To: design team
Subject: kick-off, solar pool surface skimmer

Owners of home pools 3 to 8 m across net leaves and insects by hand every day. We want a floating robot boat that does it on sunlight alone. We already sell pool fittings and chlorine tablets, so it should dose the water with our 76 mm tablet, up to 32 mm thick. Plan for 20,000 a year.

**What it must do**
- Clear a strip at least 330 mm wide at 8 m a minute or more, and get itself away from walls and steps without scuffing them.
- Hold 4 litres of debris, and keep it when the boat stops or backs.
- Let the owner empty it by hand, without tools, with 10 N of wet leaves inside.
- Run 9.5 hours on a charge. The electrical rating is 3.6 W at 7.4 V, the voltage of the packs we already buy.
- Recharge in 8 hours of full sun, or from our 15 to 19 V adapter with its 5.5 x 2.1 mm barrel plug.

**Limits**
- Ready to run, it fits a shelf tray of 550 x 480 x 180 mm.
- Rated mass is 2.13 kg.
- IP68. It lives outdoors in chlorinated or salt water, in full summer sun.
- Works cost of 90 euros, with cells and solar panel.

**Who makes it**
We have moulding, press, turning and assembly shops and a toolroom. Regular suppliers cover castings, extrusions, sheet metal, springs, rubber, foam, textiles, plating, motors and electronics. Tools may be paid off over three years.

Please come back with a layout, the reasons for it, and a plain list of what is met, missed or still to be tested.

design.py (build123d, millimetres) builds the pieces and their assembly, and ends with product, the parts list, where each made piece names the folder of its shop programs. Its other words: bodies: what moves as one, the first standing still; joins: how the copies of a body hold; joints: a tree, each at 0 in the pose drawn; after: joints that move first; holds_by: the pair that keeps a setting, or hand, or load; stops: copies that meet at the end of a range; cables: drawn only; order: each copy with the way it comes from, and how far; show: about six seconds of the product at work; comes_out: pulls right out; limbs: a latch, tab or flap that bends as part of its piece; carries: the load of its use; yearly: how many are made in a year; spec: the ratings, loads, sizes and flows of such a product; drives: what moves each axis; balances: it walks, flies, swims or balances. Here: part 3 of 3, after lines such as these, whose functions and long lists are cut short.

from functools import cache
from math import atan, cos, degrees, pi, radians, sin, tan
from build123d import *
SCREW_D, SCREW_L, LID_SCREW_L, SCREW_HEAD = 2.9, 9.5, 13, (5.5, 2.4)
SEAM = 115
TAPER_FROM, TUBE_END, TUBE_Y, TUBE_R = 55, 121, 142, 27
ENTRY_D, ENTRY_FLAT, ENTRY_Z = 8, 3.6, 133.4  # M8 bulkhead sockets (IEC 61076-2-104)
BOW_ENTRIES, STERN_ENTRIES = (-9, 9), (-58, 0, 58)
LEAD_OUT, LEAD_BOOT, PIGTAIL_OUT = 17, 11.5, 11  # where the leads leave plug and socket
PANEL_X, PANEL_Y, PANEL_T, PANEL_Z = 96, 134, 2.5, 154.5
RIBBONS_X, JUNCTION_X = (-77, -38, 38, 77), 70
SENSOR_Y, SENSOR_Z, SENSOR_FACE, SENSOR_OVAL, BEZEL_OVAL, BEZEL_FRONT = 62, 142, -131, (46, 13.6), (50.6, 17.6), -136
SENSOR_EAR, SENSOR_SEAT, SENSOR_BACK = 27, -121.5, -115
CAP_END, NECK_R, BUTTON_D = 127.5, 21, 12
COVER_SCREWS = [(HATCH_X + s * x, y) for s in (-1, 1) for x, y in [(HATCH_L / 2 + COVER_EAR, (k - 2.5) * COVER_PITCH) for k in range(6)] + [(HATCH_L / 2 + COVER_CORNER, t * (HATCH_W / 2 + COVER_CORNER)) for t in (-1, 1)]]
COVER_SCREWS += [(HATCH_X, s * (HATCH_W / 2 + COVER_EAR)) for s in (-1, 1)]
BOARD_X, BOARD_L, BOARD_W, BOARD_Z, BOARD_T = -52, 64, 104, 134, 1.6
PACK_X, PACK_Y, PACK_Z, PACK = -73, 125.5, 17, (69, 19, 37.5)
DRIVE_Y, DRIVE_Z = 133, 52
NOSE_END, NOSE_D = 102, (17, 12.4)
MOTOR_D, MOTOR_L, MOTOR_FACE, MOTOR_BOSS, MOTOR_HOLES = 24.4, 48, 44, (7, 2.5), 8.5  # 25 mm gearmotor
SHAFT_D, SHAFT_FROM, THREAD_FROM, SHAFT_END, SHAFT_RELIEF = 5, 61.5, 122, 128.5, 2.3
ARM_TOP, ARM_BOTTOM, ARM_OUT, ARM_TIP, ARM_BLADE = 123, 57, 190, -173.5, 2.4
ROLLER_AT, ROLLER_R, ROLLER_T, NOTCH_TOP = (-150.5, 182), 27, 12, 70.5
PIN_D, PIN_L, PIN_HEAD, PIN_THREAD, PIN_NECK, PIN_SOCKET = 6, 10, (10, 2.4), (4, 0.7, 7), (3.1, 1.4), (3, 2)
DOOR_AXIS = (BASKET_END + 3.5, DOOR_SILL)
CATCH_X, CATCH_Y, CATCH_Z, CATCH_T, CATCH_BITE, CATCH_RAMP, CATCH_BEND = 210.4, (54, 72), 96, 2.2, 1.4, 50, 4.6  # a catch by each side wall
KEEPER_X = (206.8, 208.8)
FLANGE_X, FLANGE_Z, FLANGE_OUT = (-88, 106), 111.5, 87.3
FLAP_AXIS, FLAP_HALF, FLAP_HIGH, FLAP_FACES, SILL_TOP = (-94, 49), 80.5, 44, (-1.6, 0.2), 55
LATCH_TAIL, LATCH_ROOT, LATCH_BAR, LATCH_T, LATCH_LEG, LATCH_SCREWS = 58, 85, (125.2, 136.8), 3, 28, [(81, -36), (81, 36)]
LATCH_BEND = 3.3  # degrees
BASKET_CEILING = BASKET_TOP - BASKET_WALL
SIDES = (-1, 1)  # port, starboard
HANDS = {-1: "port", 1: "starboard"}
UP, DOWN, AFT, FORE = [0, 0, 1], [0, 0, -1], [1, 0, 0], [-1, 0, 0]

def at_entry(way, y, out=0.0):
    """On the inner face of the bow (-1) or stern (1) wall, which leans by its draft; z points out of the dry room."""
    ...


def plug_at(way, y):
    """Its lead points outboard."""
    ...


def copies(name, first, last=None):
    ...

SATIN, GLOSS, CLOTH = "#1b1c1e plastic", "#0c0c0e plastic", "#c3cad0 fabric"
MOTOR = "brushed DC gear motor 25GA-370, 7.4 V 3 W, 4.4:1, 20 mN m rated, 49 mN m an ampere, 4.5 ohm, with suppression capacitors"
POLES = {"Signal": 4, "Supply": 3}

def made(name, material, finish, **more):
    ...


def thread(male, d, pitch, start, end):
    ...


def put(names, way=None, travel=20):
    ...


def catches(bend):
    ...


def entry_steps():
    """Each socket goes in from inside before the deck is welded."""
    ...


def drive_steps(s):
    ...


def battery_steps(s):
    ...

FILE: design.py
def outside_steps(s):
    k, name = SIDES.index(s) + 1, HANDS[s].capitalize()
    return [{"put": [f"{name} guard-1"], "path": [[0, 0, -14], [60, 0, 0]]}, put(copies("Guard screw", 2 * k - 1, 2 * k), DOWN, 12),
            put(f"{name} propeller-1", AFT, 30), put(f"Propeller nut-{k}", AFT, 12),
            {"group": f"{HANDS[s]} arm", "steps": [put(f"{name} arm-1"), put(f"Roller insert-{k}", DOWN, 25), put(f"Guide roller-{k}", DOWN, 15), put(f"Roller pin-{k}", DOWN, 25)]},
            put(f"@{HANDS[s]} arm", [-0.59, 0.81 * s, 0], 60), put(copies("Arm screw", 2 * k - 1, 2 * k), DOWN, 50)]


def lead(d, colour, *points):
    return {"d": d, "finish": f"{colour} rubber", "through": [["hull", [round(v, 2) for v in at], list(way)] for at, way in points]}


PLUG_Z = BOARD_Z + BOARD_T + 2.5
BOARD_AFT, BOARD_FORE, BOARD_SIDE = BOARD_X + BOARD_L / 2, BOARD_X - BOARD_L / 2, BOARD_W / 2
STERN_PLUGS, SENSOR_PLUG, BATTERY_PLUG, MOTOR_PLUG = (-28, 0, 28), 10, -12, 10  # along the board's edges
SLACK_R, SLACK_Z = 10, 130  # slack of the bow pigtails, under the board


def plug_end(way, y):
    """Where the lead enters its plug, and the way that it runs there."""
    return tuple((plug_at(way, y) * Pos(LEAD_BOOT, 0, LEAD_OUT)).position), (0, -1 if y >= 0 else 1, 0)


def pigtail(way, y, along):
    """From a bulkhead socket to its plug on the board. At the bow it lies in a loop, so that the plug can be drawn and put in."""
    inward, s = (-way, 0, 0), 1 if y > 0 else -1
    middle, outer = y + s * SLACK_R, y + 2 * s * SLACK_R
    between = [((12, along, ENTRY_Z), inward)] if way > 0 else [
        ((BOARD_FORE + SLACK_R, y, SLACK_Z), AFT), ((BOARD_FORE + 2 * SLACK_R, middle, SLACK_Z), (0, s, 0)), ((BOARD_FORE + SLACK_R, outer, SLACK_Z), FORE),
        ((BOARD_FORE, outer, SLACK_Z + 1), (-1, 0, 0.2)), ((BOARD_FORE - SLACK_R, middle, BOARD_Z + 1), (0, -s, 0.3))]
    return lead(2.5, "black", (tuple(at_entry(way, y, -PIGTAIL_OUT).position), inward), *between, ((BOARD_AFT if way > 0 else BOARD_FORE, along, PLUG_Z), inward))


def side_leads(s):
    out, back, bow, aft = (0, s, 0), MOTOR_FACE - MOTOR_L - 3.5, s * BOW_ENTRIES[1], s * STERN_ENTRIES[2]
    # each sensor's lead lies in a loop, so that it is plugged in before the grille goes on
    sensor = lead(2.5, "black", ((SENSOR_SEAT - 6, s * SENSOR_Y, SENSOR_Z - SENSOR_OVAL[1] / 2), (0, s, -0.6)), ((-127.5, s * 76, 132), out), ((-120, s * 83.5, 132), AFT), ((-112.5, s * 76, 132), (0, -s, 0)),
                  ((-112.5, s * 60, 132), (0, -s, 0)), ((-125, s * 31, 133), (0, -s, 0)), plug_end(-1, bow))
    battery = [lead(1.6, colour, ((PACK_X + 22 + t, s * PACK_Y, PACK_Z + PACK[2]), UP), ((BOARD_X + BATTERY_PLUG + t, s * 120, 120), UP), ((BOARD_X + BATTERY_PLUG + t, s * 102, PLUG_Z), (0, -s, 0)),
                    ((BOARD_X + BATTERY_PLUG + t, s * (BOARD_SIDE - 7), PLUG_Z), (0, -s, 0))) for t, colour in ((2.5 * s, "red"), (0, "black"), (-2.5 * s, "white"))]
    motor = [lead(1.4, colour, ((back, s * DRIVE_Y + 9 * t, DRIVE_Z), FORE), ((BOARD_X + MOTOR_PLUG + t, s * 122, 118), UP), ((BOARD_X + MOTOR_PLUG + t, s * 102, PLUG_Z), (0, -s, 0)),
                  ((BOARD_X + MOTOR_PLUG + t, s * (BOARD_SIDE - 7), PLUG_Z), (0, -s, 0))) for t, colour in ((-1, "red"), (1, "black"))]
    stern = lead(3, "black", ((TUBE_END - 15.9, s * TUBE_Y, SEAM), FORE), ((91, s * 122, 126), (0, -s, 0.5)), ((89, s * 100, ENTRY_Z), (0, -s, 0)), plug_end(1, aft))
    return [sensor, pigtail(-1, bow, s * SENSOR_PLUG), *battery, *motor, stern, pigtail(1, aft, s * STERN_PLUGS[2])]


SCREWS = ("Cover", "Lid", "Board", "Strap", "Sensor", "Pod", "Mount", "Guard", "Arm", "Rail", "Latch")
BASKET = ["Basket frame-1", "Basket floor-1", "Basket latch-1", "Tablet cover-1", "Top mesh-1", "Side mesh-1", "Side mesh-2", "Floor mesh-1", "Well mesh-1", *copies("Latch screw", 2), *copies("Door pin", 2)]
BARREL = [thread(True, BUTTON_D, 0.75, (0, 0, 0), (0, 0, -10))]

product = {
    "name": "Solar pool surface skimmer, a floating robot boat",
    "yearly": 20000,
    "pieces": {
        **made("Hull", "ASA", SATIN), **made("Deck", "ASA", SATIN), **made("Hatch cover", "ASA", SATIN), **made("Hatch gasket", "silicone", "grey rubber"),
        **made("Lid", "ASA", GLOSS), **made("Panel rim", "ASA", GLOSS), **made("Front grille", "ASA", GLOSS), **made("Stern cap", "ASA", GLOSS), **made("Socket plug", "silicone", "black rubber"),
        **made("Main board", "FR4", "green plastic"), **made("Trim weight", "mild steel S235", "zinc steel"), **made("Battery strap", "ASA", SATIN), **made("Battery pad", "foam", "dark grey foam"),
        **made("Motor pod", "ASA", SATIN), **made("Motor mount", "PBT-GF30", SATIN), **made("Coupling", "acetal (POM)", "white plastic"), **made("Shaft bush", "HDPE", SATIN),
        **made("Propeller shaft", "stainless steel 316", "stainless steel", threads=[thread(True, 3, 0.5, (0, 0, THREAD_FROM + 0.5), (0, 0, SHAFT_END))]),
        **made("Port propeller", "PP-GF30", GLOSS), **made("Starboard propeller", "PP-GF30", GLOSS), **made("Port guard", "ASA", SATIN), **made("Starboard guard", "ASA", SATIN),
        **made("Port arm", "ASA", SATIN), **made("Starboard arm", "ASA", SATIN), **made("Guide roller", "PP", SATIN),
        **made("Roller pin", "stainless steel 316", "stainless steel", threads=[thread(True, *PIN_THREAD[:2], (0, 0, PIN_L + PIN_NECK[1]), (0, 0, PIN_L + PIN_THREAD[2]))]),
        **made("Basket rail", "ASA", SATIN), **made("Basket frame", "PP", SATIN), **made("Basket floor", "PP", SATIN), **made("Basket door", "PP", SATIN),
        **made("Basket latch", "ASA", SATIN), **made("Tablet cover", "PP", SATIN), **made("Flap", "PP", SATIN), **made("Flap float", "foam", "dark grey foam"), **made("Tail float", "foam", "white foam"),
        **{name: entry for place in ("Top", "Side", "Door", "Tail", "Floor", "Well") for name, entry in made(f"{place} mesh", "fabric", CLOTH).items()},
        "Solar panel": {"bought": "ETFE solar laminate 192 x 268, 15 V 8 W, with potted lead", "material": "PET", "finish": "#1d2338 plastic", "grams": 160},
        "Battery": {"bought": "Li-ion battery pack 2S 18650, 7.4 V 2.55 Ah, with protection board and thermistor", "material": "PVC", "finish": "blue plastic", "grams": 100},
        "Wall sensor": {"bought": "potted ultrasonic distance sensor 3.3 V, IP68, with 4-core lead", "material": "ABS", "finish": "#2a2b2d plastic", "grams": 13},
        "Power button": {"bought": "latching push button switch 12 mm, IP68, 24 V 3 A, with lamp and potted lead", "material": "PA6", "finish": "grey plastic", "grams": 5, "threads": BARREL},
        "Charge socket": {"bought": "DC panel socket 5.5 x 2.1, IP68, 24 V 2 A, with potted lead", "material": "PA6", "finish": "black plastic", "grams": 5, "threads": BARREL},
        "Panel nut": {"bought": "panel nut M12 x 0.75", "material": "PA6", "finish": "black plastic", "grams": 0.3, "threads": [thread(False, BUTTON_D, 0.75, (0, 0, 0), (0, 0, 2.5))]},
        "Vent membrane": {"bought": "self-adhesive pressure vent 12 mm, membrane on a PET carrier", "material": "PET", "finish": "white plastic", "grams": 0.1},
        **{f"{kind} socket": {"bought": f"M8 bulkhead socket, {poles} poles, 30 V 3 A, IP68, with potted pigtail", "material": "PA6", "finish": "black plastic", "grams": 3,
                              "threads": [thread(True, ENTRY_D, 1, (0, 0, 0), (0, 0, 9))]} for kind, poles in POLES.items()},
        **{f"{kind} plug": {"bought": f"M8 angled plug, {poles} poles, 30 V 3 A, IP68, moulded on its lead", "material": "PA6", "finish": "black plastic", "grams": 2.5,
                            "threads": [thread(False, ENTRY_D, 1, (0, 0, 5), (0, 0, 9))]} for kind, poles in POLES.items()},
        "Bulkhead nut": {"bought": "panel nut M8 x 1", "material": "PA6", "finish": "black plastic", "grams": 0.2, "threads": [thread(False, ENTRY_D, 1, (0, 0, 0), (0, 0, 2.5))]},
        "Bulkhead O-ring": {"bought": "ORING 8x1", "material": "rubber EPDM"},
        "Motor case": {"bought": MOTOR, "material": "steel DC01", "finish": "zinc steel", "grams": 80, "threads": [thread(False, 3, 0.5, (x, 0, MOTOR_FACE), (x, 0, MOTOR_FACE - 4)) for x in (-MOTOR_HOLES, MOTOR_HOLES)]},
        # only the output shaft is drawn; armature and gears are counted with the case
        "Motor rotor": {"bought": MOTOR, "material": "stainless steel 420", "finish": "stainless steel", "grams": 2},
        **{f"Bearing {ring} ring": {"bought": "BEARING 624", "material": "stainless steel 420", "finish": "stainless steel"} for ring in ("inner", "outer")},
        "Shaft clip": {"bought": "DIN6799 3.2", "material": "stainless spring steel 301", "finish": "stainless steel"},
        "Roller insert": {"bought": "INSERT M4x8", "material": "stainless steel 316", "finish": "stainless steel"},
        "Lip seal": {"bought": "rotary shaft lip seal 5 x 11 x 4, FKM", "material": "rubber FKM", "finish": "brown rubber", "grams": 0.5},
        "Pod O-ring": {"bought": "ORING 36x2", "material": "rubber EPDM"},
        "Propeller nut": {"bought": "ISO10511 M3", "material": "stainless steel 316", "finish": "stainless steel"},
        "Motor screw": {"bought": "ISO7045 M3x5", "material": "stainless steel 316", "finish": "stainless steel"},
        **{f"{name} pin": {"bought": "grooved pin ISO 8745, 2 x 12", "material": "stainless steel 316", "finish": "stainless steel", "grams": 0.3} for name in ("Door", "Flap")},
        **{f"{name} screw": {"bought": f"TAPPING {SCREW_D}x{LID_SCREW_L if name == 'Lid' else SCREW_L}", "material": "stainless steel 316", "finish": "stainless steel"} for name in SCREWS},
    },
    "bodies": {
        "hull": [],
        **{f"{HANDS[s]} propeller": [f"{HANDS[s].capitalize()} propeller-1", f"Propeller shaft-{k}", f"Motor rotor-{k}", f"Propeller nut-{k}", f"Coupling-{k}", f"Bearing inner ring-{k}", f"Shaft clip-{k}"] for k, s in enumerate(SIDES, 1)},
        **{f"{HANDS[s]} roller": [f"Guide roller-{k}"] for k, s in enumerate(SIDES, 1)},
        "basket": BASKET,
        "door": ["Basket door-1", "Door mesh-1", "Tail mesh-1", *copies("Tail float", 2)],
        "flap": ["Flap-1", "Flap float-1", *copies("Flap pin", 2)],
    },
    # the deck and the basket's floor are hot-plate welded, the rim ultrasonically; the beads are not drawn
    "joins": [
        ["Deck-1", "Hull-1", "weld"], ["Vent membrane-1", "Hatch cover-1", "glue"], ["Solar panel-1", "Lid-1", "glue"], ["Panel rim-1", "Lid-1", "weld"], ["Socket plug-1", "Charge socket-1", "press"], ["Socket plug-1", "Stern cap-2", "snap"],
        ["Basket floor-1", "Basket frame-1", "weld"], ["Tablet cover-1", "Basket floor-1", "snap"], ["Flap float-1", "Flap-1", "press"], *[[seal, f"Motor pod-{(k + 1) // 2}", "press"] for k, seal in enumerate(copies("Lip seal", 4), 1)],
        *[[cloth, frame, "weld"] for frame, cloths in (("Basket frame-1", ("Top mesh-1", "Side mesh-1", "Side mesh-2")), ("Basket door-1", ("Door mesh-1", "Tail mesh-1")), ("Basket floor-1", ("Floor mesh-1", "Well mesh-1"))) for cloth in cloths],
        # pins grip by their grooves, inserts by their knurls, the bush by crush ribs; the knurls are drawn plain
        *[join for k, s in enumerate(SIDES, 1) for join in (
            [f"Trim weight-{k}", "Hull-1", "glue"], [f"Battery pad-{k}", f"Battery strap-{k}", "glue"], [f"Shaft bush-{k}", f"Motor pod-{k}", "press"], [f"Tail float-{k}", "Basket door-1", "press"],
            [f"Roller insert-{k}", f"{HANDS[s].capitalize()} arm-1", "press"], [f"Door pin-{k}", "Basket frame-1", "press"], [f"Flap pin-{k}", "Flap-1", "press"])],
    ],
    "joints": [
        *[{"name": f"{HANDS[s]} propeller", "type": "hinge", "on": "hull", "moves": f"{HANDS[s]} propeller", "at": [NOSE_END, s * DRIVE_Y, DRIVE_Z], "axis": AFT} for s in SIDES],
        *[{"name": f"{HANDS[s]} roller", "type": "hinge", "on": "hull", "moves": f"{HANDS[s]} roller", "at": [ROLLER_AT[0], s * ROLLER_AT[1], ARM_BOTTOM + ROLLER_T / 2], "axis": UP} for s in SIDES],
        {"name": "basket", "type": "slide", "on": "hull", "moves": "basket", "at": [0, 0, FLANGE_Z], "axis": AFT, "range": [0, 250], "comes_out": True, "after": {"latch": LATCH_BEND}},
        # shut, the door is held by its two catches; open, it lies on two stops
        {"name": "door", "type": "hinge", "on": "basket", "moves": "door", "at": [DOOR_AXIS[0], 0, DOOR_AXIS[1]], "axis": [0, 1, 0], "range": [0, 180], "holds_by": "hand", "after": catches(CATCH_BEND)},
        {"name": "flap", "type": "hinge", "on": "basket", "moves": "flap", "at": [FLAP_AXIS[0], 0, FLAP_AXIS[1]], "axis": [0, 1, 0], "range": [0, 90], "holds_by": "load"},
    ],
    "stops": [{"joint": "basket", "at": 0, "between": ["Basket frame-1", "Hull-1"]}, {"joint": "door", "at": 180, "between": ["Basket door-1", "Basket frame-1"]},
              *[{"joint": "flap", "at": end, "between": ["Flap-1", "Basket floor-1"]} for end in (0, 90)]],
    "limbs": [
        {"name": "latch", "of": "Basket latch-1", "box": [[LATCH_ROOT, -50, 110], [LATCH_BAR[1] + 1, 50, 130]], "at": [LATCH_ROOT, 0, BASKET_CEILING - LATCH_T / 2], "axis": [0, 1, 0], "range": [0, LATCH_BEND]},
        # a pull on the door's lip cams both catches back
        *[{"name": f"{HANDS[s]} door catch", "of": "Basket door-1", "box": [[KEEPER_X[0] - 1, min(s * y for y in CATCH_Y), CATCH_Z - 6], [CATCH_X + CATCH_T + 1, max(s * y for y in CATCH_Y), BASKET_CEILING - 0.1]],
           "at": [CATCH_X + CATCH_T / 2, s * sum(CATCH_Y) / 2, BASKET_CEILING], "axis": [0, -1, 0], "range": [0, CATCH_BEND]} for s in SIDES],
    ],
    "carries": [{"on": ["Basket floor-1"], "newtons": 10}],  # a basket of wet leaves, lifted from the pool
    # By estimate, at 370 rpm each propeller gives 0.2 N for 10 mN m with its seals, and the robot makes 10 m a minute; flat out it turns 700 rpm for 18 mN m.
    # The peak is the driver's current limit, twice what the seals take to break away.
    "drives": [{"joint": f"{HANDS[s]} propeller", "by": [f"Motor case-{k}", f"Motor rotor-{k}"], "rated": 0.02, "peak": 0.04, "speed": 4200} for k, s in enumerate(SIDES, 1)],
    "balances": True,  # it swims
    # Rails: VBAT, 7.4 V (6 to 8.4) from the two packs in parallel, each behind a resettable 2 A fuse; VSYS, the same behind the power button; +3V3 from the regulator, 60 mA;
    # VIN, 15 V 0.6 A from the solar laminate (J1) or a 15 to 19 V adapter at the charge socket (J2), through the charger into VBAT. Either pack's thermistor stops the charge, with the button on or off.
    # Motors: one bridge each of the DRV8848, limited to 0.9 A, on J5 and J6, two wires each. Packs: BT1 and BT2, three cores (plus, minus, thermistor).
    # Wall sensors: +3V3, trigger, echo and ground on J7 and J8. Power button: contact and lamp on J9; it cuts VSYS, and with it both drives. Its lamp also shows charging.
    # Each outside lead ends in an M8 plug on a bulkhead socket. Each inside lead ends in a keyed JST plug, whose housing is not drawn
    "cables": [
        *side_leads(-1), *side_leads(1),
        # the laminate's lead lies in a bight on the deck, so that the lid can be laid aside
        lead(3, "black", ((JUNCTION_X - 7, 0, PANEL_Z - 4), FORE), ((48, 15, 147), (0, 1, 0)), ((48, 95, 146), (0, 1, 0)), ((60, 107, 146), AFT), ((78, 107, 146), AFT), ((90, 95, 146), (0, -1, 0)),
             ((89, 55, 143), (0, -1, -0.2)), plug_end(1, STERN_ENTRIES[1])),
        pigtail(1, STERN_ENTRIES[1], STERN_PLUGS[1]),
    ],
    "order": [
        put("Hull-1"), put(copies("Trim weight", 2), UP, 135), *entry_steps(), put("Deck-1", UP),
        *drive_steps(-1), *drive_steps(1), *battery_steps(-1), *battery_steps(1),
        # packs, motors and pigtails are plugged into the board, and the dry room is shut; the outside units plug in afterwards
        put("Main board-1", UP), put(copies("Board screw", 4), UP),
        put("Hatch gasket-1", UP, 10), {"group": "hatch", "steps": [put("Hatch cover-1"), put("Vent membrane-1", UP, 5)]}, put("@hatch", UP, 25), put(copies("Cover screw", len(COVER_SCREWS)), UP, 12),
        {"group": "button cap", "steps": [put("Stern cap-1"), put("Power button-1", AFT, 25), put("Panel nut-1", FORE)]}, put("@button cap", UP, 50), put("Signal plug-3", AFT, 8),
        {"group": "socket cap", "steps": [put("Stern cap-2"), put("Charge socket-1", AFT, 25), put("Panel nut-2", FORE), put("Socket plug-1", AFT, 10)]}, put("@socket cap", UP, 50), put(copies("Supply plug", 2), AFT, 8),
        {"group": "lid", "steps": [put("Lid-1"), put("Solar panel-1", UP), put("Panel rim-1", UP, 10)]}, put("@lid", UP, 45), put(copies("Signal plug", 2), FORE, 8),
        {"group": "grille", "steps": [put("Front grille-1"), put(copies("Wall sensor", 2), AFT, 22), put(copies("Sensor screw", 4), AFT, 12)]}, put("@grille", FORE, 25), put(copies("Lid screw", 8), DOWN, 30),
        put(copies("Basket rail", 2), DOWN, 130), put(copies("Rail screw", 6), DOWN, 12), *outside_steps(-1), *outside_steps(1),
        {"group": "floor", "steps": [put("Basket floor-1"), put(["Floor mesh-1", "Well mesh-1"], UP, 40), put("Tablet cover-1", DOWN, 22)]},
        {"group": "door", "steps": [put("Basket door-1"), put("Door mesh-1", DOWN, 55), put("Tail mesh-1", FORE, 85), put(copies("Tail float", 2), DOWN, 55)]},
        {"group": "flap", "steps": [put("Flap-1"), put("Flap float-1", AFT, 8)]},
        {"group": "basket", "steps": [put("Basket frame-1"), put("Top mesh-1", DOWN, 80), *[{"put": [f"Side mesh-{k}"], "path": [[0, -10 * s, 0], [0, 0, -75]]} for k, s in enumerate(SIDES, 1)],
                                      put("Basket latch-1", DOWN, 90), put(copies("Latch screw", 2), UP, 12), put("@flap", DOWN, 55), put("Flap pin-1", [0, -1, 0], 14), put("Flap pin-2", [0, 1, 0], 14),
                                      put("@floor", DOWN, 12), put("@door", UP, 70), put("Door pin-1", [0, -1, 0], 14), put("Door pin-2", [0, 1, 0], 14)]},
        put("@basket", AFT, 250),
    ],
    "show": [
        {"move": {"port propeller": 1440, "starboard propeller": -1440, "flap": 60}, "seconds": 2, "steady": True},
        {"move": {"port propeller": 2160, "starboard propeller": -720, "port roller": 360, "starboard roller": -360, "flap": 0}, "seconds": 1.5, "steady": True},
        {"move": {"latch": LATCH_BEND}, "seconds": 0.3}, {"move": {"basket": 150}, "seconds": 1}, {"move": catches(CATCH_BEND), "seconds": 0.1},
        {"move": {"door": 110}, "seconds": 0.7}, {"move": {"door": 0}, "seconds": 0.5}, {"move": catches(0), "seconds": 0.1}, {"move": {"basket": 0}, "seconds": 0.8}, {"move": {"latch": 0}, "seconds": 0.2},
    ],
    "spec": {"size": [None, None, 161], "grams": 2130, "volts": 7.4, "watts": 3.6, "ip": 68, "run_hours": 9.5, "use": "outdoor, wet, salt water"},
}
